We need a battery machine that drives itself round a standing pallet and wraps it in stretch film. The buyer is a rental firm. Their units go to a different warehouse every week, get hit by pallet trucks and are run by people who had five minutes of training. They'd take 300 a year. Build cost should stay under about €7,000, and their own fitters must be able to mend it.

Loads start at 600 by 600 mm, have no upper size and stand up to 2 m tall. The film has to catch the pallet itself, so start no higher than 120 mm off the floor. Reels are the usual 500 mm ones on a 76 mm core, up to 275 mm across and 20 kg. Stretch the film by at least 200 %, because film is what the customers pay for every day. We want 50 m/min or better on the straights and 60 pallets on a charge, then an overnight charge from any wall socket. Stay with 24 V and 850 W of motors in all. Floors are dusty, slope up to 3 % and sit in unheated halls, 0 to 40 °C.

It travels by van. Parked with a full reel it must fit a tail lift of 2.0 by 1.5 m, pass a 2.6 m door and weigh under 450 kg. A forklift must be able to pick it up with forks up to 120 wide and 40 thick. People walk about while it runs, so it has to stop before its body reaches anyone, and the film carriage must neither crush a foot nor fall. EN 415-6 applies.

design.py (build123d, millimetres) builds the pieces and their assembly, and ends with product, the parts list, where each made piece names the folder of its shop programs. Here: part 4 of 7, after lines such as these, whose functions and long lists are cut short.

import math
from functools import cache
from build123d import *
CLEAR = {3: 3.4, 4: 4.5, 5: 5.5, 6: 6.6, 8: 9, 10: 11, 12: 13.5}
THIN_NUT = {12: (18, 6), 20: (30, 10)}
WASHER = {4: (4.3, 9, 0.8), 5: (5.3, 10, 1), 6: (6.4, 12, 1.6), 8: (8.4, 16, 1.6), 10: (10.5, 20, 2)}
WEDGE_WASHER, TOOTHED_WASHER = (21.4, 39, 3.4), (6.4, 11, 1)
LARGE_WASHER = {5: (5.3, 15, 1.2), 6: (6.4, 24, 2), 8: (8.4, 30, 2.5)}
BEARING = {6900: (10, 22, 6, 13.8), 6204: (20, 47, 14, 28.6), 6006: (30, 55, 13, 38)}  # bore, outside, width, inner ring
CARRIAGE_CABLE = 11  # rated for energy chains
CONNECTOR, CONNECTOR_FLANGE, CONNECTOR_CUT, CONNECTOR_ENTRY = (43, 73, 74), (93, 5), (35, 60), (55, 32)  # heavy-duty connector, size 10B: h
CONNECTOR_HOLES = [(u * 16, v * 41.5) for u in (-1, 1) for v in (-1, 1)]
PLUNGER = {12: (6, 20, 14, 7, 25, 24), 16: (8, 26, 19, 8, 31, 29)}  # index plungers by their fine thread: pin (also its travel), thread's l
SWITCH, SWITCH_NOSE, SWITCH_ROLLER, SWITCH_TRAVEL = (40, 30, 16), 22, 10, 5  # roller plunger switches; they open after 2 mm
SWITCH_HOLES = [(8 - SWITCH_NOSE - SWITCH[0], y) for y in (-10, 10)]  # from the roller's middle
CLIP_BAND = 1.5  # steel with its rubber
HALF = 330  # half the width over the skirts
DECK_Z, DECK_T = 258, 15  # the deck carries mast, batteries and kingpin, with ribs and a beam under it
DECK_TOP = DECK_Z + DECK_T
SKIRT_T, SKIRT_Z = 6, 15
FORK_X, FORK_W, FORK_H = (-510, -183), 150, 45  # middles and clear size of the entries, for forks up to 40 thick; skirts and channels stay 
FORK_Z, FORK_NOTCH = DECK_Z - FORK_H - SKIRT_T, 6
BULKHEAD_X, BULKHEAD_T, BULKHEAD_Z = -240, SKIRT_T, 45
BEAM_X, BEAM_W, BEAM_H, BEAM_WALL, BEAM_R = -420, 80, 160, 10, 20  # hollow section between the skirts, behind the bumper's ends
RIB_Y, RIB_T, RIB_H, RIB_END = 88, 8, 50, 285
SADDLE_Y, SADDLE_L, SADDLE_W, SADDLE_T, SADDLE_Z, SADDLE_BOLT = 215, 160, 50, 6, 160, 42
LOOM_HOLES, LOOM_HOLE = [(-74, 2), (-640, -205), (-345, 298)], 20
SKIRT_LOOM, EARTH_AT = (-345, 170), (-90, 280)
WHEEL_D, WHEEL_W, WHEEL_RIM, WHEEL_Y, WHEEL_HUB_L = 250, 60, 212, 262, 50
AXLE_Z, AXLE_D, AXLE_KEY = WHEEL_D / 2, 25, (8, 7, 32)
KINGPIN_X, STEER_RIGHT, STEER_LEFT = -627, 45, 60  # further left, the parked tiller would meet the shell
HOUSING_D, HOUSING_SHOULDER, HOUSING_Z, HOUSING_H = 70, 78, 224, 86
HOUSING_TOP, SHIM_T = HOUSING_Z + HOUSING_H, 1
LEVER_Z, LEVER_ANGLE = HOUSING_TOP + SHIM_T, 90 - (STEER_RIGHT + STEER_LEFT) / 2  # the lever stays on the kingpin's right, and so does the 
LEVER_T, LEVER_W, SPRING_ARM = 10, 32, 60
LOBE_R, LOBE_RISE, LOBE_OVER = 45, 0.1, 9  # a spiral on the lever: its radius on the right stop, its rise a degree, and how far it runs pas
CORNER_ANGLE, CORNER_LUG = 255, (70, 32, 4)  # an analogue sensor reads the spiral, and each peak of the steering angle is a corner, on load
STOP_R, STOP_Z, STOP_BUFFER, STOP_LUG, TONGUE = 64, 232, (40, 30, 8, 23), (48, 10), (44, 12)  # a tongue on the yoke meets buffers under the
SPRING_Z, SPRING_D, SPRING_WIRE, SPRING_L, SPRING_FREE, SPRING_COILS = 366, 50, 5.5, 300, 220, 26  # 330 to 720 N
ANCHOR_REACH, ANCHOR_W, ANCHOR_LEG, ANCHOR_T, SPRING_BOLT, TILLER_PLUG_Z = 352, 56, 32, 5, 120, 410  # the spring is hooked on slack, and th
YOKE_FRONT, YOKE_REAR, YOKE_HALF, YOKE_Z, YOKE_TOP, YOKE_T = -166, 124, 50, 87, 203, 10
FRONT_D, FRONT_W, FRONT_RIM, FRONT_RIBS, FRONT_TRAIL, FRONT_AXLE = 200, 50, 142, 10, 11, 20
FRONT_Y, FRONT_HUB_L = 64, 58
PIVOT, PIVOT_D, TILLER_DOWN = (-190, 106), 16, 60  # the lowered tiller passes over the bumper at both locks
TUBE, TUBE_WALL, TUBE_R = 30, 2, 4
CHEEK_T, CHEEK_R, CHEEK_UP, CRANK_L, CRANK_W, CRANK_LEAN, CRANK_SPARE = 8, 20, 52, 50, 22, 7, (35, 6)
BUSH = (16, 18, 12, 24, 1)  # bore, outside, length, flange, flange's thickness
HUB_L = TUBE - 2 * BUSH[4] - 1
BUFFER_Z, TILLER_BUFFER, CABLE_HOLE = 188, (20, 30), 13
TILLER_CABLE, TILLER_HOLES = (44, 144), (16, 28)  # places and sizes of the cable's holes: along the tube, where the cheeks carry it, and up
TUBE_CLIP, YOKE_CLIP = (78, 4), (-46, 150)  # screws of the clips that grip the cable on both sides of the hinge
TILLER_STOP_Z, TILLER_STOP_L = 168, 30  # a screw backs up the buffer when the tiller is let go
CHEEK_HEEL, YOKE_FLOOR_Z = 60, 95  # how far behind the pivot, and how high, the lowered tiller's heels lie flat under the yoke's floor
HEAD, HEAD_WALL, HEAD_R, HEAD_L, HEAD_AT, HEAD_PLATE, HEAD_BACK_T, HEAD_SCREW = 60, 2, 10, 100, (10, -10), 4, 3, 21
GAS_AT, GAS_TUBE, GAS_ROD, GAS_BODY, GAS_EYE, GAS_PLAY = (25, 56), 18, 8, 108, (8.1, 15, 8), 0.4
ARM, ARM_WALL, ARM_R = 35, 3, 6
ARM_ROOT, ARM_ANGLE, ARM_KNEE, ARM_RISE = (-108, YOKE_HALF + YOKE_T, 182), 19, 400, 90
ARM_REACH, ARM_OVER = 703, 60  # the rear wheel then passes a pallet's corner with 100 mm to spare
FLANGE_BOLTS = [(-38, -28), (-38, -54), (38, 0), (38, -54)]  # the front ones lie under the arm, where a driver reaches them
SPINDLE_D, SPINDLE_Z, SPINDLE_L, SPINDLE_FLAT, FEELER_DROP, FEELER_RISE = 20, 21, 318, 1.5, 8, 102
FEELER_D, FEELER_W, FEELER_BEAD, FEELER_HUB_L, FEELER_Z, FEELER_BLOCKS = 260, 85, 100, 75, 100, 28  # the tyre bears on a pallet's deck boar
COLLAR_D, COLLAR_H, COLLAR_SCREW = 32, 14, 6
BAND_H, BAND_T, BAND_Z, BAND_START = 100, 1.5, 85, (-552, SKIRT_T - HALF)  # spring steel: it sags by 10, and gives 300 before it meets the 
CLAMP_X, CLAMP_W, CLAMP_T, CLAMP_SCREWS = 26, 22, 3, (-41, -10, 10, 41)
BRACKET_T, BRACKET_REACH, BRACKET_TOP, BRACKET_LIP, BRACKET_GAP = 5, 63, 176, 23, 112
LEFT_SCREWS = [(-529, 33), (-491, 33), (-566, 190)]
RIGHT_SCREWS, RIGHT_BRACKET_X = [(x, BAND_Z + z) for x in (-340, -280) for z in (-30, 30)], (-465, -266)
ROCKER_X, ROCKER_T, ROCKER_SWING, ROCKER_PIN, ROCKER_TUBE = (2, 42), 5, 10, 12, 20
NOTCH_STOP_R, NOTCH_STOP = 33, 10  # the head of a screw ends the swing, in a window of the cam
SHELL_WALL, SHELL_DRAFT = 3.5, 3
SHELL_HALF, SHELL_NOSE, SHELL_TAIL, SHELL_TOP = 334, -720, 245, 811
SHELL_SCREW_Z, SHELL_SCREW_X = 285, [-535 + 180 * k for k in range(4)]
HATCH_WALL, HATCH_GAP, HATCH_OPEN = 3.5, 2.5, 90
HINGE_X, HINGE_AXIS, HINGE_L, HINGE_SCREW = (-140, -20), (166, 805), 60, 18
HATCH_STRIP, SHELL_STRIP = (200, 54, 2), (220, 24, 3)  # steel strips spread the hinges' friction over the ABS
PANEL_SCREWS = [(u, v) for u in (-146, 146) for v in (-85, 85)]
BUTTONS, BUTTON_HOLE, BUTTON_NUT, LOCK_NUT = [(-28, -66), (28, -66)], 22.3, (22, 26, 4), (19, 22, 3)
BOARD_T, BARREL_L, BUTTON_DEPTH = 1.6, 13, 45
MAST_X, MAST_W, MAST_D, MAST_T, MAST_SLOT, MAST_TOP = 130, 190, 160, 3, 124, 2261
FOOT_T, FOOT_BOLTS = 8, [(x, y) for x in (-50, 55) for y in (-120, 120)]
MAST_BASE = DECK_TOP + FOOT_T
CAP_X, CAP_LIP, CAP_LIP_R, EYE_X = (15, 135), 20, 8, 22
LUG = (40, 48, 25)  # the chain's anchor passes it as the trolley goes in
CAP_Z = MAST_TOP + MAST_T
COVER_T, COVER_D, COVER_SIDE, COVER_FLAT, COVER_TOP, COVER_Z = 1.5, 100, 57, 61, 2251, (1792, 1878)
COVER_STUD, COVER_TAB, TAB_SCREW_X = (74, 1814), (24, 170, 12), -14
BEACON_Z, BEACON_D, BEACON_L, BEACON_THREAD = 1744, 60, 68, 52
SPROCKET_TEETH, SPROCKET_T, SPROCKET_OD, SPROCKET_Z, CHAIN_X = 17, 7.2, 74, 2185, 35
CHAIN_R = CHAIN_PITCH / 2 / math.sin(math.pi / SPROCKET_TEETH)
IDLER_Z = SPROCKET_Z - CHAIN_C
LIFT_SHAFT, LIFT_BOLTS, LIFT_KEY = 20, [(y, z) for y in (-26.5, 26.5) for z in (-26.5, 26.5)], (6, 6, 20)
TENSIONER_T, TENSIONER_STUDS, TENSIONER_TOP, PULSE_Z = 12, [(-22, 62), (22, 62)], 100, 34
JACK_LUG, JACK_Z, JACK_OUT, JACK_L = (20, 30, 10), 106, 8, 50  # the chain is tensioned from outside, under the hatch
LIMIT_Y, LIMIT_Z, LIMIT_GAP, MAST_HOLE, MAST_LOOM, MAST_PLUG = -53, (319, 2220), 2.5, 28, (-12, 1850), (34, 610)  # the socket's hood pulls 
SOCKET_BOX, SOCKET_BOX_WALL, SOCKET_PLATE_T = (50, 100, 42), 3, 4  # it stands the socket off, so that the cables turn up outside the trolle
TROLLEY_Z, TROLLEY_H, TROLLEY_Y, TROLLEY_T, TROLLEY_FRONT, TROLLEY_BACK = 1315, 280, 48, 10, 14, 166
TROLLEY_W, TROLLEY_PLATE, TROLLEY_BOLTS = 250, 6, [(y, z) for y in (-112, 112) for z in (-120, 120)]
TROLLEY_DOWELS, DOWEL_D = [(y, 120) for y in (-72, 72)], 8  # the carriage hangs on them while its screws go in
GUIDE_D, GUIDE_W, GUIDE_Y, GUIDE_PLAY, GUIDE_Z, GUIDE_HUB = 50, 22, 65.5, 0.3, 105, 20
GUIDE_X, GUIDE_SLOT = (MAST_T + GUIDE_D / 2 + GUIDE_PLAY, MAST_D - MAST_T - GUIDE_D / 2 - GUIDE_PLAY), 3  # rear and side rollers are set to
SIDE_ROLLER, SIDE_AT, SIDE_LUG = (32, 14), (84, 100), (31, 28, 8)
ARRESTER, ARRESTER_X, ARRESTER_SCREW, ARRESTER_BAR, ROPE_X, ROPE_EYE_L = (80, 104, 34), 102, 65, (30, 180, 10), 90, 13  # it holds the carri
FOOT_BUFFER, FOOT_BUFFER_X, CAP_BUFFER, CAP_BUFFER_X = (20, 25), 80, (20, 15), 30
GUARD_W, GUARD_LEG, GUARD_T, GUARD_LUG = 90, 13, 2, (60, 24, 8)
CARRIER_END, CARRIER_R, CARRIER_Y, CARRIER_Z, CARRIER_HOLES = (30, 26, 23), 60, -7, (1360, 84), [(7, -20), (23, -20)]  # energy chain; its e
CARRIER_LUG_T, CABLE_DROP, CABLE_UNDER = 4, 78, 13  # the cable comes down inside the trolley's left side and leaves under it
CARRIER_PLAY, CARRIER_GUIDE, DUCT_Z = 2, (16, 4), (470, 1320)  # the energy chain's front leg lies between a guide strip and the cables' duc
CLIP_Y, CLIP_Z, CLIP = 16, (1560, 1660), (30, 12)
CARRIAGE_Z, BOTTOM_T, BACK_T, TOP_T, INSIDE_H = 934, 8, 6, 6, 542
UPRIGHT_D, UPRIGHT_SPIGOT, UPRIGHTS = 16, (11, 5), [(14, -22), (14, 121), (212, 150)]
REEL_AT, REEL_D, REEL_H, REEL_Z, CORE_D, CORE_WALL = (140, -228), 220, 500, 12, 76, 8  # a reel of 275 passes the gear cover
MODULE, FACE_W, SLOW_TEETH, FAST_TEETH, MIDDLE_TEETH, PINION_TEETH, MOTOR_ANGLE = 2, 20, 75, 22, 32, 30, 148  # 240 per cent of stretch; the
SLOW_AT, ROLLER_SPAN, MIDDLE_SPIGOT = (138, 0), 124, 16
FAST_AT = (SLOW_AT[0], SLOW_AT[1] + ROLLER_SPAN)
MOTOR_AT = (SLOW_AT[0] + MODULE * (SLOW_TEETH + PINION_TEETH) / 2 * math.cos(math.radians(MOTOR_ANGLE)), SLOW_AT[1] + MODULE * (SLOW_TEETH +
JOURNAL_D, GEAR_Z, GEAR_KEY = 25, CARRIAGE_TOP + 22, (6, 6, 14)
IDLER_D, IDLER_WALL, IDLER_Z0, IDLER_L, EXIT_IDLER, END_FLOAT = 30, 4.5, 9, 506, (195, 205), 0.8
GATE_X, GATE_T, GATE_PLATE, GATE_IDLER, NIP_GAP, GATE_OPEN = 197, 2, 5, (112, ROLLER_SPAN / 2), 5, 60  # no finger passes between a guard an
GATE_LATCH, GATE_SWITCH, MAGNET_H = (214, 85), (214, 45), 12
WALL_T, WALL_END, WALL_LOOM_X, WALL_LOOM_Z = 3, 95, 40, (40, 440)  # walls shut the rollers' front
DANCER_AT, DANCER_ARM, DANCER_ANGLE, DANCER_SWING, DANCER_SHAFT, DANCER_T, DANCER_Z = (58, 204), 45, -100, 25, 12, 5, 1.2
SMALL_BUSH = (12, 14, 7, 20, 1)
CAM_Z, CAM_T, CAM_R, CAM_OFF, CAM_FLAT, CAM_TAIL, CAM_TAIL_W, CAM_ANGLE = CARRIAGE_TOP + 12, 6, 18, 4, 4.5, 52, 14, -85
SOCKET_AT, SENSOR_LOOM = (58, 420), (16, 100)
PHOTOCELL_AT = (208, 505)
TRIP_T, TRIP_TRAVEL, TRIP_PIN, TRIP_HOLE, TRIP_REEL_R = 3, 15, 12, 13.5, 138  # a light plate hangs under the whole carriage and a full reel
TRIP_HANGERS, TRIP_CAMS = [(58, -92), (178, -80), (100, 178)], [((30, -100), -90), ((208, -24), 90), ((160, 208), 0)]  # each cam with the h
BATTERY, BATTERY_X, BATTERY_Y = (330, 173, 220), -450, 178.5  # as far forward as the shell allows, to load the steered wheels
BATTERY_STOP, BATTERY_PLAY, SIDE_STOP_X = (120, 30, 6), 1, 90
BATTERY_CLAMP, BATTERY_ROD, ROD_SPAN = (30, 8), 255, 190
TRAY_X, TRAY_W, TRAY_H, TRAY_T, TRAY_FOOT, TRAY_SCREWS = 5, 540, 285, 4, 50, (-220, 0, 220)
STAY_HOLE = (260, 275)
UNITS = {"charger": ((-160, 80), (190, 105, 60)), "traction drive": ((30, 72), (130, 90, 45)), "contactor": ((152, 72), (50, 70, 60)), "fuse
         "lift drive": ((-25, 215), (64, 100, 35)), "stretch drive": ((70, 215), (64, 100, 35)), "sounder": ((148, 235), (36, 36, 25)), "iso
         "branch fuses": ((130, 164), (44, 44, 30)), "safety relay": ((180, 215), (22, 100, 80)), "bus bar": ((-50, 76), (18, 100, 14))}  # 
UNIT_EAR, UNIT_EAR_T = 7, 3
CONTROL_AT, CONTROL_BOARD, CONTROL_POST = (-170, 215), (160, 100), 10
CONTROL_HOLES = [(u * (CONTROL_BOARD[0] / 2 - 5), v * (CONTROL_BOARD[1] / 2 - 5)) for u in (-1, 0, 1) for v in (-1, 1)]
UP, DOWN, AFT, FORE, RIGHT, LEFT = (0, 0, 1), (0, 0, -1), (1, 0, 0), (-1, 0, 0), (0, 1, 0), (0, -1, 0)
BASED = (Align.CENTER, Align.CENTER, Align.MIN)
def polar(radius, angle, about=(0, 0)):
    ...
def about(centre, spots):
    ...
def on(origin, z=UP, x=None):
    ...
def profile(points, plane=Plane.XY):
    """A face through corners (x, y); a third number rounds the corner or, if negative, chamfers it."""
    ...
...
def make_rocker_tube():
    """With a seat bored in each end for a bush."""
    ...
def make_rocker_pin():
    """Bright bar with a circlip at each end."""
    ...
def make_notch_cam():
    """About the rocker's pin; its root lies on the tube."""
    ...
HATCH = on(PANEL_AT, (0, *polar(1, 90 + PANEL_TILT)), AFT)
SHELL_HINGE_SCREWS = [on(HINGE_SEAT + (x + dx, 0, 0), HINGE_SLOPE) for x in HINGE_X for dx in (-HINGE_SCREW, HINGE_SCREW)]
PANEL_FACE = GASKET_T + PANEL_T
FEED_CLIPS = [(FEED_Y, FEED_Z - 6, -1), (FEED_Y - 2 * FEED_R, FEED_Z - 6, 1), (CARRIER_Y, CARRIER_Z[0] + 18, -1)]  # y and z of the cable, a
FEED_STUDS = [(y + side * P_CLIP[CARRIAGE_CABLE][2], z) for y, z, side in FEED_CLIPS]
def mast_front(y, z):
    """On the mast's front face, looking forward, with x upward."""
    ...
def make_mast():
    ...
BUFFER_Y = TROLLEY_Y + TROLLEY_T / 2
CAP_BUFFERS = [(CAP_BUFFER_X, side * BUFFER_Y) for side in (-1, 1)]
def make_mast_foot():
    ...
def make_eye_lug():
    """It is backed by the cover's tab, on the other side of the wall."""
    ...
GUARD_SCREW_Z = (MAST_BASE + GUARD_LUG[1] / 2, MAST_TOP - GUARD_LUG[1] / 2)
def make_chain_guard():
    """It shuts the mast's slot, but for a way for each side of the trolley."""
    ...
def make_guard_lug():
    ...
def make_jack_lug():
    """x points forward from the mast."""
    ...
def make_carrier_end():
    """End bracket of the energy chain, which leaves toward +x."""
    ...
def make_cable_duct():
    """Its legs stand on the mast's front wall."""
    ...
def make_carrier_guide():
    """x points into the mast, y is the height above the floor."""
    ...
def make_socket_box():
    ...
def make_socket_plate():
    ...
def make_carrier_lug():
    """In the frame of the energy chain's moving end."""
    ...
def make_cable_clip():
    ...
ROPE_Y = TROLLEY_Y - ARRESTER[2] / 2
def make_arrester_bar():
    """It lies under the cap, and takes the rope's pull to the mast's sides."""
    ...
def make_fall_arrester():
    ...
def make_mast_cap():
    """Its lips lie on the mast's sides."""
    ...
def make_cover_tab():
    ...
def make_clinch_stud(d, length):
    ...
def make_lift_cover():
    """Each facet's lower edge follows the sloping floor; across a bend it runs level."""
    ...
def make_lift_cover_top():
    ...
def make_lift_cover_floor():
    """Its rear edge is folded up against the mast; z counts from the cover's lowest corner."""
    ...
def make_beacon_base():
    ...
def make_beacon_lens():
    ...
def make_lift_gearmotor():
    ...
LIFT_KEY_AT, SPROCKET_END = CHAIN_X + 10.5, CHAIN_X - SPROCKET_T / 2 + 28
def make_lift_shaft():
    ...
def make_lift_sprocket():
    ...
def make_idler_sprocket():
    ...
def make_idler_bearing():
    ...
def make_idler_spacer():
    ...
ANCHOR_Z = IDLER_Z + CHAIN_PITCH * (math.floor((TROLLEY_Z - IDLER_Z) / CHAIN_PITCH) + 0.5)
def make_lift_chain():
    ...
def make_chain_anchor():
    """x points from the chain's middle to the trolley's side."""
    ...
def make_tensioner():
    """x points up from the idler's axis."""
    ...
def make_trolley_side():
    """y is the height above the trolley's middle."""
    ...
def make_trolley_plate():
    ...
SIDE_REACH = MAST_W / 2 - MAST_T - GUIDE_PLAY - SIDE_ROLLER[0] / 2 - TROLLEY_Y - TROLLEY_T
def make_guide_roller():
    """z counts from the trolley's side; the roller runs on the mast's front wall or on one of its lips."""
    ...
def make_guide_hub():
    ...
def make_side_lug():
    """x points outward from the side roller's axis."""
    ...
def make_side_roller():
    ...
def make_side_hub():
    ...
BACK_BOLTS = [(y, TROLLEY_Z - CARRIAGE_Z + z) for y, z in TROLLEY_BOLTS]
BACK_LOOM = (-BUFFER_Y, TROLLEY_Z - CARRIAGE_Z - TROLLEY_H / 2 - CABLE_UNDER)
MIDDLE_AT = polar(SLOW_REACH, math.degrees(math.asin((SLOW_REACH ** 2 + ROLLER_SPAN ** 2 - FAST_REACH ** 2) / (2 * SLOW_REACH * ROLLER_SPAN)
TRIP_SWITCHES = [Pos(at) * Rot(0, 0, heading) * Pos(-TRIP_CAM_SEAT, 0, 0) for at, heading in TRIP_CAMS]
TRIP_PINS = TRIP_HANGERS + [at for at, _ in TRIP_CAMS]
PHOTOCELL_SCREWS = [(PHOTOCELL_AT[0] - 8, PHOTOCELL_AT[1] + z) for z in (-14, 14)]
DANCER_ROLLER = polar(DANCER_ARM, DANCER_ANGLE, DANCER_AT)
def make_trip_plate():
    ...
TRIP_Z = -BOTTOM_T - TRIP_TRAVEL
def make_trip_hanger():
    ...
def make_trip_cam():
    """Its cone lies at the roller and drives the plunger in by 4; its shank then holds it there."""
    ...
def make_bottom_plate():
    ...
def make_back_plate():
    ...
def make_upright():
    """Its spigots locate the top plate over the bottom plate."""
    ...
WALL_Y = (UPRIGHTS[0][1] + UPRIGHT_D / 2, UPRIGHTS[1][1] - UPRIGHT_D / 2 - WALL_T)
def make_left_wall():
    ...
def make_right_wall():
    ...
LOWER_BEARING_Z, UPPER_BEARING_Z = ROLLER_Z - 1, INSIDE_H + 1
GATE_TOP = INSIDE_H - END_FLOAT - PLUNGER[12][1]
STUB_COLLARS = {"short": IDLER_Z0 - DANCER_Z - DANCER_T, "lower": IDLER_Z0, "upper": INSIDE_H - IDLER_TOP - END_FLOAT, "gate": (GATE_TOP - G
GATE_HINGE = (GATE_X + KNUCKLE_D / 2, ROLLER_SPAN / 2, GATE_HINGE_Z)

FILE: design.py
def make_photocell():
    with BuildPart() as cell:
        Box(30, 44, 15, align=BASED)
        with Locations(on((15, 8, 7.5), AFT), on((15, -8, 7.5), AFT)):
            Cylinder(5, 1.5, align=BASED)  # lenses, toward the load
        drill(Pos(0, 0, 15), CLEAR[4], 15, [(y - PHOTOCELL_AT[0], z - PHOTOCELL_AT[1]) for y, z in PHOTOCELL_SCREWS])
    return cell.part


# ---- Electrics
POLE_X, POLE_Y, POLE_H, POLE_R, INLET_AT = 135, 50, 14, 9, (68, 20)


def make_battery():
    long, wide, high = BATTERY
    with BuildPart() as battery:
        Box(long, wide, high, align=BASED)
        fillet(battery.edges().filter_by(Axis.Z), 1.5)
        with Locations((-POLE_X, POLE_Y, high), (POLE_X, POLE_Y, high)):
            Cylinder(POLE_R, POLE_H, align=BASED)
    return battery.part


@cache
def make_pole_cap():
    bore = POLE_R - 0.3
    return spun([(bore, 0), (POLE_R + 2.5, 0), (POLE_R + 2.5, POLE_H + 2, 2), (4.5, POLE_H + 2), (4.5, POLE_H), (bore, POLE_H)])


def make_battery_stop():
    long, high, thick = BATTERY_STOP
    with BuildPart() as stop:
        extrude(profile([(-long / 2, 0), (long / 2, 0), (long / 2, high, -10), (-long / 2, high, -10)]), thick)
    return stop.part


@cache
def make_battery_clamp():
    """It lies across the battery's top, between two tie rods."""
    wide, thick = BATTERY_CLAMP
    with BuildPart() as clamp:
        with BuildSketch():
            RectangleRounded(wide, ROD_SPAN + 24, 6)
        extrude(amount=thick)
        drill(Pos(0, 0, thick), CLEAR[8], thick, [(0, -ROD_SPAN / 2), (0, ROD_SPAN / 2)])
    return clamp.part


def unit_screws(name):
    (u, v), (_, high, _) = UNITS[name]
    return [(u, v + side * (high / 2 + UNIT_EAR)) for side in (-1, 1)]


def make_tray():
    """Its face is z = 0; the foot is folded back."""
    with BuildPart() as tray:
        extrude(folded([(TRAY_H, 0), (0, 0), (0, -TRAY_FOOT)], TRAY_T, TRAY_T, Plane.YZ), TRAY_W / 2, both=True)
        drill(Pos(), 4, TRAY_T, [spot for name in UNITS for spot in unit_screws(name)])
        drill(Pos(), 3, TRAY_T, about(CONTROL_AT, CONTROL_HOLES))
        drill(Pos(), CLEAR[5], TRAY_T, [STAY_HOLE])
        for x, y in TRAY_BOLTS:
            drill(on((-y, TRAY_T, TRAY_X - x), RIGHT), CLEAR[6], TRAY_T)
    return tray.part


@cache
def make_unit(name):
    wide, high, deep = UNITS[name][1]
    with BuildPart() as unit:
        Box(wide, high, deep, align=BASED)
        Box(min(wide, 30), high + 4 * UNIT_EAR, UNIT_EAR_T, align=BASED)
        drill(Pos(0, 0, UNIT_EAR_T), CLEAR[4], UNIT_EAR_T, [(0, side * (high / 2 + UNIT_EAR)) for side in (-1, 1)])
        with Locations((0, 0, deep)):
            if name == "charger":
                with Locations((-22, 0)), GridLocations(12, 0, 11, 1):
                    Box(6, high + 1, 16, mode=Mode.SUBTRACT)
                with Locations(INLET_AT):
                    Box(24, 17, 34, mode=Mode.SUBTRACT)  # IEC C14 inlet
            elif name == "isolator":
                Cylinder(20, 8, align=BASED)
                Box(10, 46, 22, align=BASED)
            elif name == "sounder":
                Cylinder(6, 4, mode=Mode.SUBTRACT)
            else:
                with Locations(*unit_studs(name)):
                    Cylinder(4, 10, align=BASED)
    return unit.part


def unit_studs(name):
    """Supply and load terminals."""
    wide, high, _ = UNITS[name][1]
    if name == "branch fuses":
        return [(wide * k / 8, side * high / 3) for side in (-1, 1) for k in (-3, -1, 1, 3)]
    if name == "bus bar":
        return [(0, high * k / 12) for k in (-5, -3, -1, 1, 3, 5)]
    if name.endswith("drive"):
        return [(wide * k / 8, -high / 3) for k in ((-3, -1, 1, 3) if name == "traction drive" else (1, 3))]
    return [(0, side * high / 3) for side in (-1, 1)]


def make_control_board():
    with BuildPart() as board:
        with BuildSketch():
            RectangleRounded(*CONTROL_BOARD, 2)
        extrude(amount=BOARD_T)
        drill(Pos(0, 0, BOARD_T), 3.2, BOARD_T, CONTROL_HOLES)
    return board.part


# ---- Places of the groups, as the machine stands
def meshed(at, teeth, mate_at, mate_teeth, mate_turn):
    """How a gear is turned so that its teeth lie in its mate's gaps."""
    toward = math.degrees(math.atan2(at[1] - mate_at[1], at[0] - mate_at[0]))
    return toward + 180 + ((toward - mate_turn) * mate_teeth / 360 % 1 + 0.5) * 360 / teeth


SIDES = (-1, 1)
YOKE = Pos(*KINGPIN, 0) * Rot(0, 0, -STEER_RIGHT)
LEVER = Pos(*KINGPIN, 0) * Rot(0, 0, LEVER_ANGLE)
SPRING = Pos(*SPRING_POST, 0)
STOPS = [Pos(*KINGPIN, 0) * Rot(0, 0, turn) * on((-STOP_R, side * (TONGUE[1] / 2 + STOP_BUFFER[1]), STOP_Z), (0, -side, 0), UP) for turn, side in ((-STEER_RIGHT, 1), (STEER_LEFT, -1))]
TILLER_PLUG = SPRING * on((ANCHOR_REACH - ANCHOR_T, 0, TILLER_PLUG_Z), FORE)
TILLER_LATCH = YOKE * on((LATCH_AT[0], YOKE_HALF, LATCH_AT[1]), RIGHT)
TILLER = YOKE * Pos(PIVOT[0], 0, PIVOT[1]) * Plane.XZ.location
TILLER_CLIPS = [TILLER * TUBE_CLIP_SEAT, YOKE * on((YOKE_CLIP[0], YOKE_INNER, YOKE_CLIP[1]), LEFT, AFT)]
TILLER_HEAD = TILLER * on(HEAD_BACK, polar(1, HEAD_RISE), DOWN)
GRIP_RUN = (Vector(GRIP_ENDS[1]) - Vector(GRIP_ENDS[0])).normalized()
GAS = YOKE * on((GAS_AT[0], 0, GAS_AT[1]), (CRANK_PIN[0] - GAS_AT[0], 0, CRANK_PIN[1] - GAS_AT[1]), RIGHT)
GAS_EYES = [(YOKE * on((x, 0, z), RIGHT), inside, outside) for (x, z), inside, outside in ((GAS_AT, YOKE_INNER, YOKE_HALF), (CRANK_PIN, TUBE / 2, TUBE / 2 + CHEEK_T))]
FEELER_ARM = YOKE * Pos(ARM_ROOT) * Rot(0, 0, 90 + ARM_ANGLE)
SPINDLE = FEELER_ARM * Pos(ARM_REACH, 0, -ARM_ROOT[2])
ARM_CLAMP = FEELER_ARM * on((ARM_REACH, 0, ARM_RISE), LEFT)
COLLARS = [SPINDLE * Pos(0, 0, FEELER_Z + z) for z in (-FEELER_HUB_L / 2 - COLLAR_H, FEELER_HUB_L / 2)]
AXLES = [on((0, 0, AXLE_Z), (0, side, 0), AFT) for side in SIDES]
FRONT_WHEELS = [YOKE * on((FRONT_TRAIL, side * FRONT_Y, FRONT_D / 2), (0, side, 0)) for side in SIDES]
BUMPER_SWITCHES, ROCKER_FOOT = [pin * BUMPER_SWITCH for pin in ROCKER_AXES], BRACKET_Z[0] + SMALL_BUSH[4]
MAST = Pos(MAST_X, 0, 0)
LIFT, LIFT_IDLER = MAST * on((0, 0, SPROCKET_Z), AFT, UP), MAST * on((0, 0, IDLER_Z), AFT, UP)
TROLLEY = MAST * Pos(0, 0, TROLLEY_Z)
GUIDES = [TROLLEY * on((x, side * (TROLLEY_Y + TROLLEY_T), z), (0, side, 0)) for side in SIDES for x in GUIDE_X for z in (-GUIDE_Z, GUIDE_Z)]
FRONT_GUIDES, REAR_GUIDES = GUIDES[:2] + GUIDES[4:6], GUIDES[2:4] + GUIDES[6:]
SIDE_GUIDES = [TROLLEY * on((SIDE_AT[0], side * (TROLLEY_Y + TROLLEY_T + SIDE_REACH), end * SIDE_AT[1]), AFT, (0, side, 0)) for side in SIDES for end in SIDES]
CARRIER_ENDS = [base * on((MAST_T + k * 2 * CARRIER_R, CARRIER_Y, CARRIER_Z[k]), AFT, DOWN) for k, base in enumerate((MAST, TROLLEY))]
FALL_ARRESTER, ROPE_EYE = TROLLEY * on((ARRESTER_X, TROLLEY_Y, 0), LEFT, AFT), MAST * on((ROPE_X, ROPE_Y, MAST_TOP - ARRESTER_BAR[2]), DOWN, AFT)
MAST_SOCKET = MAST * on((-SOCKET_BOX[2] - SOCKET_PLATE_T, *MAST_PLUG), FORE, RIGHT)
FEED_SEATS = [MAST * on((MAST_T, *at), AFT, (0, 0, side)) for at, (_, _, side) in zip(FEED_STUDS, FEED_CLIPS)]
CARRIAGE = MAST * Pos(TROLLEY_BACK + TROLLEY_PLATE, 0, CARRIAGE_Z)
BACK = CARRIAGE * on((BACK_T, 0, 0), AFT, RIGHT)
WALLS = [CARRIAGE * Pos(0, y, 0) * Plane.XZ.location for y in WALL_Y]
CARRIAGE_SOCKET = WALLS[0] * Pos(SOCKET_AT)
MIDDLE_TURN = meshed(MIDDLE_AT, MIDDLE_TEETH, SLOW_AT, SLOW_TEETH, 0)
ROLLERS = [CARRIAGE * Pos(SLOW_AT), CARRIAGE * Pos(FAST_AT) * Rot(0, 0, meshed(FAST_AT, FAST_TEETH, MIDDLE_AT, MIDDLE_TEETH, MIDDLE_TURN))]
MIDDLE, PINION = CARRIAGE * Pos(MIDDLE_AT) * Rot(0, 0, MIDDLE_TURN), CARRIAGE * Pos(MOTOR_AT) * Rot(0, 0, meshed(MOTOR_AT, PINION_TEETH, SLOW_AT, SLOW_TEETH, 0))
ROLLER_BEARINGS = [roller * Pos(0, 0, z) for z in (LOWER_BEARING_Z, UPPER_BEARING_Z) for roller in ROLLERS] + [MIDDLE * Pos(0, 0, GEAR_Z)]
MIDDLE_ENDS = [MIDDLE * on((0, 0, INSIDE_H), DOWN), MIDDLE * Pos(0, 0, GEAR_Z + BEARING[6204][2])]
FILM_IDLERS = [CARRIAGE * Pos(*GATE_IDLER, GATE_PLATE + STUB_COLLARS["gate"] - IDLER_Z0), CARRIAGE * Pos(EXIT_IDLER), CARRIAGE * Pos(DANCER_ROLLER)]
GATE, GATE_PLUNGER = CARRIAGE * on(GATE_HINGE, LEFT, AFT), CARRIAGE * on((*GATE_LATCH, GATE_TOP), DOWN)
GATE_SENSOR = CARRIAGE * Pos(*GATE_SWITCH, INSIDE_H - 1)
DANCER, REEL = CARRIAGE * Pos(DANCER_AT), CARRIAGE * Pos(REEL_AT)
TRAY = on((TRAY_X, 0, DECK_TOP), FORE, LEFT)
CONTROL = TRAY * Pos(*CONTROL_AT, CONTROL_POST)
OVER = Rot(180, 0, 0)
SENSOR_GAP, SPRING_HOOK = 1.5, 9
CORNER = Pos(*KINGPIN, 0) * Rot(0, 0, CORNER_ANGLE) * on((LOBE_R + SENSOR_GAP, 0, CORNER_Z), AFT, UP)
CORNER_SEAT = CORNER * Pos(0, 0, CORNER_LUG[0] - LOBE_R - SENSOR_GAP)
LIMITS = [MAST * on((TROLLEY_FRONT - LIMIT_GAP, LIMIT_Y, z), FORE, UP) for z in LIMIT_Z]
PULSE = MAST * on((CHAIN_X - SPROCKET_T / 2 - SENSOR_GAP, 0, IDLER_Z + PULSE_Z), FORE, UP)
CAM_SIDE = DANCER * Rot(0, 0, 90)
CAM_SENSOR = CAM_SIDE * on((0, -CAM_R - CAM_OFF / 2 - SENSOR_GAP, CAM_Z + CAM_T / 2), LEFT, AFT)
HINGES = [Pos(x, *HINGE_AXIS) for x in HINGE_X]
PANEL = HATCH * Pos(0, 0, PANEL_FACE)
DRIVE_BUTTON = TILLER_HEAD * Pos(0, 6, HEAD_L + HEAD_PLATE)
BEACON = MAST * mast_front(0, BEACON_Z)
EARTH = Pos(*EARTH_AT, DECK_TOP + TOOTHED_WASHER[2]) * Rot(0, 0, -90)
PANEL_NUTS = [HATCH * Pos(*at, -HATCH_WALL) * OVER for at in PANEL_SCREWS]
STAY_EYES = [PANEL_NUTS[-1], TRAY * Pos(STAY_HOLE) * Rot(0, 0, 125)]
STRIP_SEAT = SHELL_WALL + 0.4  # the flat strip spans the shell's curve, and the glue fills the gap
SHELL_NUTS = [place * Pos(0, 0, -STRIP_SEAT - SHELL_STRIP[2]) * OVER for place in SHELL_HINGE_SCREWS]
BATTERY_STOPS = [place for end in SIDES for place in (on((end * (BATTERY[0] / 2 + BATTERY_PLAY), 0, 0), (end, 0, 0), (0, end, 0)), on((SIDE_STOP_X, end * (BATTERY[1] / 2 + BATTERY_PLAY), 0), (0, end, 0), (-end, 0, 0)))]


def up(z):
    return Pos(0, 0, z)


def spot(place, x=0, y=0, z=0):
    return [round(value, 3) for value in (place * Pos(x, y, z)).position]


def way(place, x=0, y=0, z=1):
    return [round(value, 6) for value in ((place * Pos(x, y, z)).position - place.position).normalized()]


if __name__ == "__main__":
    assembly = Compound(children=[
        up(DECK_Z) * make_deck(),  # Deck-1
        Plane.XZ.offset(HALF - SKIRT_T).location * make_left_skirt(),  # Left skirt-1
        Plane.XZ.offset(-HALF).location * make_right_skirt(),  # Right skirt-1
        *[Pos(x, 0, FORK_Z) * make_fork_channel() for x in FORK_X],  # Fork channel
        on((BULKHEAD_X, 0, BULKHEAD_Z), AFT, RIGHT) * make_bulkhead(),  # Bulkhead-1
        on((BEAM_X, 0, FORK_Z - BEAM_H / 2), RIGHT, AFT) * make_front_beam(),  # Front beam-1
        *[Pos(0, side * RIB_Y + RIB_T / 2, DECK_Z) * Plane.XZ.location * make_mast_rib() for side in SIDES],  # Mast rib
        *[Pos(0, side * SADDLE_Y, SADDLE_Z) * make_axle_saddle() for side in SIDES],  # Axle saddle
        *[on((RAIL_MIDDLE, side * SHELL_HALF, SHELL_SCREW_Z), way(shell_screw_at(0, side)), (-side, 0, 0)) * up(-SHELL_WALL) * make_shell_rail() for side in SIDES],  # Shell rail
        Pos(*KINGPIN, HOUSING_Z) * make_kingpin_housing(),  # Kingpin housing-1
        *[stop * make_stop_lug() for stop in STOPS],  # Stop lug
        CORNER_SEAT * make_corner_lug(),  # Corner lug-1
        SPRING * Pos(ANCHOR_REACH, 0, DECK_TOP) * make_spring_anchor(),  # Spring anchor-1
        *[Pos(BATTERY_X, side * BATTERY_Y, DECK_TOP) * place * make_battery_stop() for side in SIDES for place in BATTERY_STOPS],  # Battery stop
        *[Pos(*at, DECK_Z) * make_grommet(LOOM_HOLE, DECK_T) for at in LOOM_HOLES],  # Deck grommet
        on((SKIRT_LOOM[0], HALF - SKIRT_T, SKIRT_LOOM[1]), RIGHT) * make_grommet(LOOM_HOLE, SKIRT_T),  # Skirt grommet-1

        up(AXLE_Z) * make_transaxle(),  # Transaxle-1
        AXLES[0] * make_half_shaft(),  # Left half shaft-1
        AXLES[1] * make_half_shaft(),  # Right half shaft-1
        *[Pos(side * SADDLE_BOLT, y * SADDLE_Y, SADDLE_Z - 14) * OVER * make_hex_bolt(10, 35) for y in SIDES for side in SIDES],  # Axle bolt
        *[Pos(side * SADDLE_BOLT, y * SADDLE_Y, SADDLE_Z + SADDLE_T) * make_lock_nut(10) for y in SIDES for side in SIDES],  # Axle nut
        *[axle * on((AXLE_D / 2 - 4, 0, AXLE_KEY_AT), AFT, UP) * make_key(*AXLE_KEY) for axle in AXLES],  # Axle key
        *[axle * up(WHEEL_Y) * make_drive_wheel() for axle in AXLES],  # Drive wheel
        *[axle * up(WHEEL_Y) * make_drive_tyre() for axle in AXLES],  # Drive tyre
        *[end * make_washer(8, True) for end in [axle * up(WHEEL_Y + WHEEL_HUB_L) for axle in AXLES] + [wheel * up(FRONT_HUB_L) for wheel in FRONT_WHEELS]],  # Wheel washer
        *[end * up(LARGE_WASHER[8][2]) * make_hex_bolt(8, 16) for end in [axle * up(WHEEL_Y + WHEEL_HUB_L) for axle in AXLES] + [wheel * up(FRONT_HUB_L) for wheel in FRONT_WHEELS]],  # Wheel bolt

        *[Pos(*KINGPIN, z) * make_outer_ring(6006) for z in (HOUSING_Z, HOUSING_TOP - BEARING[6006][2])],  # Kingpin outer ring
        *[Pos(*KINGPIN, z) * make_inner_ring(6006) for z in (HOUSING_Z, HOUSING_TOP - BEARING[6006][2])],  # Kingpin inner ring
        LEVER * make_kingpin(),  # Kingpin-1
        LEVER * up(HOUSING_Z + BEARING[6006][2]) * make_kingpin_spacer(),  # Kingpin spacer-1
        LEVER * up(HOUSING_TOP) * make_spacer(30.1, 38, SHIM_T),  # Kingpin shim-1
        LEVER * up(LEVER_Z) * make_steering_lever(),  # Steering lever-1
        LEVER * Pos(SPRING_ARM, 0, LEVER_Z + LEVER_T) * make_spring_post(),  # Spring post-1
        LEVER * up(LEVER_Z + LEVER_T) * make_spacer(*WEDGE_WASHER),  # Kingpin washer-1
        LEVER * up(LEVER_Z + LEVER_T + WEDGE_WASHER[2]) * make_nut(20, True),  # Kingpin nut-1
        *[stop * make_buffer(*STOP_BUFFER) for stop in STOPS],  # Stop buffer
        SPRING * on((ANCHOR_REACH - ANCHOR_T, 0, SPRING_Z), FORE, UP) * make_eye_bolt(8, SPRING_BOLT, 20, 36, 20),  # Spring eye-1
        SPRING * on((ANCHOR_REACH, 0, SPRING_Z), AFT) * make_lock_nut(8),  # Spring eye nut-1
        SPRING * on((SPRING_HOOK, 0, SPRING_Z), AFT) * make_steering_spring(),  # Steering spring-1
        CORNER * make_sensor(),  # Corner sensor-1
        *[CORNER_SEAT * up(z) * make_nut(12, True) for z in (-THIN_NUT[12][1], CORNER_LUG[2])],  # Corner sensor nut
        TILLER_PLUG * make_round_plug(),  # Tiller plug-1
        TILLER_PLUG * up(-ANCHOR_T) * OVER * make_nut(12, True),  # Tiller plug nut-1

        YOKE * up(YOKE_TOP - YOKE_T) * make_yoke_top(),  # Yoke top-1
        YOKE * Plane.XZ.offset(YOKE_INNER).location * make_left_yoke_side(),  # Left yoke side-1
        YOKE * Plane.XZ.offset(-YOKE_HALF).location * make_right_yoke_side(),  # Right yoke side-1
        YOKE * on((YOKE_FRONT + YOKE_T, 0, 0), FORE, UP) * make_yoke_front(),  # Yoke front-1
        YOKE * up(YOKE_FLOOR_Z) * make_yoke_floor(),  # Yoke floor-1
        YOKE * on((-STOP_R, -TONGUE[1] / 2, YOKE_TOP), RIGHT, UP) * make_stop_tongue(),  # Stop tongue-1
        TILLER_LATCH * make_plunger_body(16),  # Tiller latch-1
        TILLER_LATCH * up(PLUNGER[16][0]) * make_plunger_pin(16),  # Tiller latch pin-1
        TILLER * up(-HUB_L / 2) * make_tiller_hub(),  # Tiller hub-1
        YOKE * on((FRONT_TRAIL, 0, FRONT_D / 2), RIGHT) * make_front_axle(),  # Front axle-1
        *[wheel * up(YOKE_HALF - FRONT_Y) * make_front_spacer() for wheel in FRONT_WHEELS],  # Front spacer
        *[wheel * make_front_bearing() for wheel in FRONT_WHEELS],  # Front wheel bearing
        *[wheel * make_front_wheel() for wheel in FRONT_WHEELS],  # Front wheel
        *[wheel * make_front_tyre() for wheel in FRONT_WHEELS],  # Front tyre

        *[TILLER * turn * up(HUB_L / 2) * make_bush(*BUSH) for turn in (Rot(), OVER)],  # Tiller bush
        YOKE * on((YOKE_FRONT, 0, BUFFER_Z), FORE) * make_buffer(*TILLER_BUFFER, 6, YOKE_T),  # Tiller buffer-1
        YOKE * on((YOKE_FRONT + YOKE_T - 2 - TILLER_STOP_L, 0, TILLER_STOP_Z), FORE) * make_set_screw(6, TILLER_STOP_L),  # Tiller stop screw-1
        YOKE * on((YOKE_FRONT, 0, TILLER_CABLE[1]), AFT) * make_grommet(TILLER_HOLES[1], YOKE_T),  # Plate grommet-1
        TILLER * make_tiller_tube(),  # Tiller tube-1
        TILLER * TILLER_ENTRY * up(-TUBE_WALL) * make_grommet(TILLER_HOLES[0], TUBE_WALL),  # Tiller grommet-1
        *[seat * make_p_clip(6, nut=True) for seat in TILLER_CLIPS],  # Tiller clip
        TILLER_CLIPS[0] * up(-TUBE_WALL) * OVER * make_button_screw(4, 10),  # Tube clip screw-1
        TILLER_CLIPS[1] * up(-YOKE_T) * OVER * make_cap_screw(4, 16),  # Yoke clip screw-1

        *[TILLER * up(z) * make_tiller_cheek() for z in (TUBE / 2, -TUBE / 2 - CHEEK_T)],  # Tiller cheek
        TILLER * up(TUBE / 2 + CHEEK_T) * make_tiller_pin(),  # Tiller pin-1
        TILLER * up(TUBE / 2 + CHEEK_T - PIN_GRIP - 1.05) * make_circlip(PIVOT_D),  # Tiller circlip-1
        TILLER_HEAD * make_head_back(),  # Head back-1
        TILLER_HEAD * make_head_box(),  # Head box-1
        TILLER_HEAD * up(HEAD_L - HEAD_PLATE) * make_head_rim(),  # Head rim-1
        TILLER_HEAD * up(HEAD_L) * make_head_lid(),  # Head lid-1
        *[TILLER_HEAD * Pos(side * HEAD_SCREW, 0, HEAD_L + HEAD_PLATE) * make_sunk_screw(4, 10) for side in SIDES],  # Head screw
        *[TILLER * on(GRIP_ENDS[0], GRIP_RUN.cross(Vector(0, 0, -side)), GRIP_RUN) * make_tiller_grip() for side in SIDES],  # Tiller grip
        DRIVE_BUTTON * make_drive_button(),  # Drive button-1
        *[DRIVE_BUTTON * Pos(side * 7.5, 0, 10) * make_drive_button_cap() for side in SIDES],  # Drive button cap
        DRIVE_BUTTON * up(-HEAD_PLATE - BUTTON_NUT[2]) * make_panel_nut(*BUTTON_NUT),  # Drive button nut-1
        GAS * make_gas_spring_tube(),  # Gas spring tube-1
        GAS * make_gas_spring_rod(),  # Gas spring rod-1
        *[GAS_EYES[0][0] * turn * up(GAS_EYE[2] / 2 + GAS_PLAY) * make_long_gas_spacer() for turn in (Rot(), OVER)],  # Long gas spacer
        *[GAS_EYES[1][0] * turn * up(GAS_EYE[2] / 2 + GAS_PLAY) * make_short_gas_spacer() for turn in (Rot(), OVER)],  # Short gas spacer
        GAS_EYES[0][0] * up(GAS_EYES[0][2]) * make_hex_bolt(8, 110),  # Long gas bolt-1
        GAS_EYES[1][0] * up(GAS_EYES[1][2]) * make_hex_bolt(8, 60),  # Short gas bolt-1
        *[eye * OVER * up(outside) * make_lock_nut(8) for eye, _, outside in GAS_EYES],  # Gas nut

        YOKE * Pos(ARM_ROOT) * Plane.XZ.location * make_arm_flange(),  # Arm flange-1
        *[YOKE * Pos(ARM_ROOT) * on((x, 0, z), RIGHT) * make_hex_bolt(8, 20) for x, z in FLANGE_BOLTS],  # Arm bolt
        FEELER_ARM * make_lower_arm(),  # Lower arm-1
        FEELER_ARM * Pos(ARM_KNEE, 0, 0) * Rot(0, -90, 0) * make_arm_upright(),  # Arm upright-1
        FEELER_ARM * Pos(ARM_KNEE, 0, ARM_RISE) * make_upper_arm(),  # Upper arm-1
        FEELER_ARM * on((ARM_REACH + ARM_OVER, 0, ARM_RISE), AFT, RIGHT) * make_arm_plug(),  # Arm plug-1
        ARM_CLAMP * up(ARM / 2) * make_nut(8),  # Clamp nut-1
        ARM_CLAMP * up(SPINDLE_D / 2 - SPINDLE_FLAT + 20) * make_hex_bolt(8, 20),  # Clamp bolt-1
        SPINDLE * up(SPINDLE_Z) * make_feeler_spindle(),  # Feeler spindle-1
        *[collar * make_collar(SPINDLE_D, COLLAR_D, COLLAR_H, COLLAR_SCREW) for collar in COLLARS],  # Feeler collar
        *[collar * on((SPINDLE_D / 2 + 6, 0, COLLAR_H / 2), AFT) * make_set_screw(COLLAR_SCREW, 6) for collar in COLLARS],  # Feeler collar screw
        SPINDLE * up(FEELER_Z - FEELER_HUB_L / 2) * make_feeler_bearing(),  # Feeler bearing-1
        SPINDLE * up(FEELER_Z) * make_feeler_rim(),  # Feeler rim-1
        SPINDLE * up(FEELER_Z) * make_feeler_tyre(),  # Feeler tyre-1

        BAND_ENDS[0] * make_left_bracket(),  # Left bracket-1
        make_right_bracket(),  # Right bracket-1
        *[place * make_button_screw(5, 12) for place in [on((x, -HALF, z), LEFT) for x, z in LEFT_SCREWS] + [on((x, HALF + BRACKET_T, z), RIGHT) for x, z in RIGHT_SCREWS]],  # Bracket screw
        make_switch_plate(),  # Switch plate-1
        make_pivot_lug(),  # Pivot lug-1
        *[switch * make_switch_case() for switch in BUMPER_SWITCHES],  # Bumper switch
        *[switch * make_switch_plunger(UP) for switch in BUMPER_SWITCHES],  # Bumper switch plunger
        *[switch * Pos(*at, SWITCH[2]) * make_cap_screw(4, 30) for switch in BUMPER_SWITCHES for at in SWITCH_HOLES],  # Switch screw
        *[switch * Pos(*at, -BRACKET_T) * OVER * make_washer(4) for switch in BUMPER_SWITCHES for at in SWITCH_HOLES],  # Switch washer
        *[switch * Pos(*at, -BRACKET_T - WASHER[4][2]) * OVER * make_lock_nut(4) for switch in BUMPER_SWITCHES for at in SWITCH_HOLES],  # Switch nut
        *[end * make_bumper_rocker() for end in BAND_ENDS],  # Bumper rocker
        *[pin * up(ROCKER_FOOT) * make_rocker_tube() for pin in ROCKER_AXES],  # Rocker tube
        *[pin * end * make_bush(*SMALL_BUSH) for pin in ROCKER_AXES for end in (up(ROCKER_FOOT) * OVER, up(ROCKER_FOOT + ROCKER_L))],  # Rocker bush
        *[pin * up(BAND_Z) * make_rocker_pin() for pin in ROCKER_AXES],  # Rocker pin
        *[pin * up(BAND_Z + side * (ROCKER_GRIP + 1.1) / 2 - 0.5) * make_circlip(ROCKER_PIN) for pin in ROCKER_AXES for side in SIDES],  # Rocker circlip
        *[pin * Pos(NOTCH_STOP_R, 0, BRACKET_Z[1]) * OVER * make_cap_screw(NOTCH_STOP, 20) for pin in ROCKER_AXES],  # Rocker stop
        *[pin * Pos(NOTCH_STOP_R, 0, BRACKET_Z[1] + BRACKET_T) * make_lock_nut(NOTCH_STOP) for pin in ROCKER_AXES],  # Rocker stop nut
        *[pin * up(BRACKET_Z[1] - SWITCH[2] / 2) * make_notch_cam() for pin in ROCKER_AXES],  # Notch cam
        make_bumper_band(),  # Bumper band-1
        *[end * up(BAND_T) * make_bumper_clamp() for end in BAND_ENDS],  # Bumper clamp
        *[end * Pos(*at, BAND_T + CLAMP_T) * make_button_screw(5, 10) for end in BAND_ENDS for at in CLAMP_HOLES],  # Bumper screw

        MAST * up(DECK_TOP) * make_mast_foot(),  # Mast foot-1
        MAST * make_mast(),  # Mast-1
        MAST * Pos(MAST_T + LUG[0] / 2, 0, MAST_TOP - LUG[2] / 2) * make_eye_lug(),  # Eye lug-1
        *[MAST * on((MAST_D - GUARD_T - GUARD_LUG[2], 0, z), AFT, RIGHT) * make_guard_lug() for z in GUARD_SCREW_Z],  # Guard lug
        MAST * make_chain_guard(),  # Chain guard-1
        *[MAST * on((MAST_D, 0, z), AFT) * make_button_screw(6, 10) for z in GUARD_SCREW_Z],  # Guard screw
        MAST * make_cable_duct(),  # Cable duct-1
        MAST * Pos(MAST_T, CARRIER_Y - CARRIER_END[1] / 2 - CARRIER_PLAY, 0) * Plane.XZ.location * make_carrier_guide(),  # Carrier guide-1
        MAST * on((0, *MAST_PLUG), FORE, RIGHT) * make_socket_box(),  # Socket box-1
        MAST_SOCKET * make_socket_plate(),  # Socket plate-1
        MAST_SOCKET * make_connector(),  # Mast socket-1
        *[seat * up(-MAST_T) * make_clinch_stud(5, 12) for seat in FEED_SEATS],  # Feed stud
        *[seat * make_p_clip(CARRIAGE_CABLE) for seat in FEED_SEATS],  # Feed clip
        *[seat * up(CLIP_BAND) * make_lock_nut(5) for seat in FEED_SEATS],  # Feed nut
        *[socket * Pos(*at, CONNECTOR_FLANGE[1]) * make_cap_screw(4, 8) for socket in (MAST_SOCKET, CARRIAGE_SOCKET) for at in CONNECTOR_HOLES],  # Socket screw
        *[end * make_carrier_end() for end in CARRIER_ENDS],  # Carrier end
        *[CARRIER_ENDS[0] * Pos(*at, -MAST_T) * make_clinch_stud(5, 15) for at in CARRIER_HOLES],  # Carrier stud
        *[CARRIER_ENDS[0] * Pos(*at, 3) * make_lock_nut(5) for at in CARRIER_HOLES],  # Carrier nut
        CARRIER_ENDS[1] * make_carrier_lug(),  # Carrier lug-1
        *[CARRIER_ENDS[1] * Pos(*at, 3) * make_button_screw(5, 8) for at in CARRIER_HOLES],  # Carrier screw
        *[place * make_cable_clip() for place in [MAST * on((MAST_T, CLIP_Y, z), AFT, RIGHT) for z in CLIP_Z] + [TROLLEY * on((CABLE_DROP, -TROLLEY_Y, -ARRESTER_SCREW - 20), RIGHT, AFT)]],  # Cable clip
        MAST * up(COVER_TOP - COVER_T - COVER_TAB[2]) * make_cover_tab(),  # Cover tab-1
        *[MAST * mast_front(side * COVER_STUD[0], COVER_STUD[1]) * up(-MAST_T) * make_clinch_stud(5, 12) for side in SIDES],  # Cover stud
        *[MAST * Pos(*at, MAST_BASE) * make_hex_bolt(12, 40) for at in FOOT_BOLTS],  # Mast bolt
        *[MAST * Pos(*at, DECK_Z) * OVER * make_lock_nut(12) for at in FOOT_BOLTS],  # Mast nut
        MAST * up(MAST_TOP) * make_mast_cap(),  # Mast cap-1
        MAST * Pos(EYE_X, 0, CAP_Z) * Rot(0, 0, 90) * make_eye_bolt(12, 20.5, 30, 54, 30),  # Lifting eye-1
        MAST * Pos(ROPE_X, 0, MAST_TOP) * make_arrester_bar(),  # Arrester bar-1
        ROPE_EYE * make_eye_bolt(8, ROPE_EYE_L, 20, 36, 20),  # Arrester eye-1
        MAST * Pos(FOOT_BUFFER_X, BUFFER_Y, MAST_BASE) * make_buffer(*FOOT_BUFFER, 6, 6),  # Foot buffer-1
        *[MAST * Pos(*at, MAST_TOP) * OVER * make_tapped_buffer(*CAP_BUFFER, 6) for at in CAP_BUFFERS],  # Cap buffer
        *[MAST * Pos(*at, CAP_Z) * make_button_screw(6, 10) for at in CAP_BUFFERS],  # Cap buffer screw
        MAST * on((MAST_T, *MAST_LOOM), FORE) * make_grommet(MAST_HOLE, MAST_T),  # Mast grommet-1
        *[limit * make_sensor() for limit in LIMITS],  # Limit sensor
        *[MAST * on((x, LIMIT_Y, z), AFT, UP) * make_nut(12, True) for x in (MAST_T, -THIN_NUT[12][1]) for z in LIMIT_Z],  # Limit sensor nut
        BEACON * make_beacon_base(),  # Beacon base-1
        BEACON * make_beacon_lens(),  # Beacon lens-1
        BEACON * up(-MAST_T - BUTTON_NUT[2]) * make_panel_nut(*BUTTON_NUT),  # Beacon nut-1
        MAST * make_lift_cover(),  # Lift cover-1
        MAST * up(COVER_TOP - COVER_T) * make_lift_cover_top(),  # Lift cover top-1
        MAST * up(COVER_Z[0]) * make_lift_cover_floor(),  # Lift cover floor-1
        *[MAST * Pos(TAB_SCREW_X, side * COVER_STUD[0], COVER_TOP) * make_button_screw(5, 8) for side in SIDES],  # Cover screw
        *[MAST * mast_front(side * COVER_STUD[0], COVER_STUD[1]) * up(COVER_T) * make_lock_nut(5) for side in SIDES],  # Cover nut

        LIFT * make_lift_gearmotor(),  # Lift gearmotor-1
        LIFT * make_lift_shaft(),  # Lift shaft-1
        *[LIFT * Pos(*at, MAST_T) * make_cap_screw(8, 16) for at in LIFT_BOLTS],  # Lift motor screw
        LIFT * on((LIFT_SHAFT / 2 - 3.5, 0, LIFT_KEY_AT), AFT, UP) * make_key(*LIFT_KEY),  # Lift key-1
        LIFT * up(CHAIN_X) * make_lift_sprocket(),  # Lift sprocket-1
        LIFT * up(SPROCKET_END) * make_washer(6, True),  # Sprocket washer-1
        LIFT * up(SPROCKET_END + LARGE_WASHER[6][2]) * make_cap_screw(6, 16),  # Sprocket screw-1
        LIFT_IDLER * up(-TENSIONER_T) * make_tensioner(),  # Tensioner-1
        *[LIFT_IDLER * Pos(z, y, MAST_T) * OVER * make_clinch_stud(8, 30) for y, z in TENSIONER_STUDS],  # Tensioner stud
        *[LIFT_IDLER * Pos(z, y, -TENSIONER_T) * OVER * make_washer(8) for y, z in TENSIONER_STUDS],  # Tensioner washer
        *[LIFT_IDLER * Pos(z, y, -TENSIONER_T - WASHER[8][2]) * OVER * make_lock_nut(8) for y, z in TENSIONER_STUDS],  # Tensioner nut
        MAST * on((0, 0, IDLER_Z + JACK_Z), UP, FORE) * make_jack_lug(),  # Jack lug-1
        MAST * Pos(-JACK_OUT, 0, IDLER_Z + TENSIONER_TOP + JACK_L) * make_cap_screw(8, JACK_L),  # Jack screw-1
        LIFT_IDLER * make_idler_spacer(),  # Idler spacer-1
        LIFT_IDLER * up(CHAIN_X) * make_idler_bearing(),  # Idler sprocket bearing-1
        LIFT_IDLER * up(CHAIN_X) * make_idler_sprocket(),  # Idler sprocket-1
        LIFT_IDLER * up(CHAIN_X + 9) * make_cap_screw(12, 60),  # Idler sprocket screw-1
        PULSE * make_sensor(),  # Pulse sensor-1
        *[LIFT_IDLER * Pos(PULSE_Z, 0, z) * make_nut(12, True) for z in (0, -TENSIONER_T - THIN_NUT[12][1])],  # Pulse sensor nut
        LIFT * up(CHAIN_X) * make_lift_chain(),  # Lift chain-1
        MAST * on((CHAIN_X, CHAIN_R, ANCHOR_Z), AFT, RIGHT) * make_chain_anchor(),  # Chain anchor-1
        *[TROLLEY * Pos(0, y, 0) * Plane.XZ.location * make_trolley_side() for y in (-TROLLEY_Y, TROLLEY_Y + TROLLEY_T)],  # Trolley side
        TROLLEY * on((TROLLEY_BACK, 0, 0), AFT, RIGHT) * make_trolley_plate(),  # Trolley plate-1
        *[guide * make_guide_hub() for guide in GUIDES],  # Guide hub
        *[guide * make_guide_roller() for guide in GUIDES],  # Guide roller
        *[guide * up(GUIDE_HUB) * make_cap_screw(10, 30) for guide in FRONT_GUIDES],  # Guide screw
        *[guide * up(GUIDE_HUB) * make_cap_screw(10, 45) for guide in REAR_GUIDES],  # Rear guide screw
        *[guide * up(-TROLLEY_T) * OVER * make_washer(10) for guide in REAR_GUIDES],  # Guide washer
        *[guide * up(-TROLLEY_T - WASHER[10][2]) * OVER * make_nut(10) for guide in REAR_GUIDES],  # Guide nut
        *[guide * make_side_lug() for guide in SIDE_GUIDES],  # Side lug
        *[guide * make_side_hub() for guide in SIDE_GUIDES],  # Side hub
        *[guide * make_side_roller() for guide in SIDE_GUIDES],  # Side roller
        *[guide * up(SIDE_ROLLER[1]) * make_hex_bolt(8, 35) for guide in SIDE_GUIDES],  # Side bolt
        *[guide * up(-SIDE_LUG[2]) * OVER * make_washer(8) for guide in SIDE_GUIDES],  # Side washer
        *[guide * up(-SIDE_LUG[2] - WASHER[8][2]) * OVER * make_lock_nut(8) for guide in SIDE_GUIDES],  # Side nut
        FALL_ARRESTER * make_fall_arrester(),  # Fall arrester-1
        *[FALL_ARRESTER * Pos(0, end * ARRESTER_SCREW, 4) * make_hex_bolt(8, 12) for end in SIDES],  # Arrester bolt
        *[TROLLEY * on((TROLLEY_BACK, *at), AFT) * make_dowel(DOWEL_D, TROLLEY_PLATE + BACK_T) for at in TROLLEY_DOWELS],  # Carriage dowel

        CARRIAGE * make_bottom_plate(),  # Bottom plate-1
        BACK * up(-BACK_T) * make_back_plate(),  # Back plate-1
        *[CARRIAGE * Pos(at) * make_upright() for at in UPRIGHTS],  # Upright
        *[CARRIAGE * on((-TROLLEY_PLATE, *at), FORE) * make_cap_screw(6, 12) for at in BACK_BOLTS],  # Carriage screw
        CARRIAGE * on((0, *BACK_LOOM), AFT) * make_grommet(LOOM_HOLE, BACK_T),  # Back grommet-1
        WALLS[0] * make_left_wall(),  # Left wall-1
        WALLS[1] * make_right_wall(),  # Right wall-1
        *[WALLS[k] * Pos(WALL_LOOM_X, WALL_LOOM_Z[n], -WALL_T) * make_grommet(CABLE_HOLE, WALL_T) for k, n in ((0, 0), (1, 0), (1, 1))],  # Wall grommet
        CARRIAGE * up(TRIP_Z) * make_trip_plate(),  # Trip plate-1
        *[CARRIAGE * Pos(at) * make_trip_hanger() for at in TRIP_HANGERS],  # Trip hanger
        *[CARRIAGE * Pos(at) * make_trip_cam() for at, _ in TRIP_CAMS],  # Trip cam
        *[CARRIAGE * Pos(*at, TRIP_Z - TRIP_T) * OVER * make_button_screw(5, 12) for at in TRIP_PINS],  # Trip screw
        *[CARRIAGE * switch * make_switch_case() for switch in TRIP_SWITCHES],  # Trip switch
        *[CARRIAGE * switch * make_switch_plunger() for switch in TRIP_SWITCHES],  # Trip switch plunger
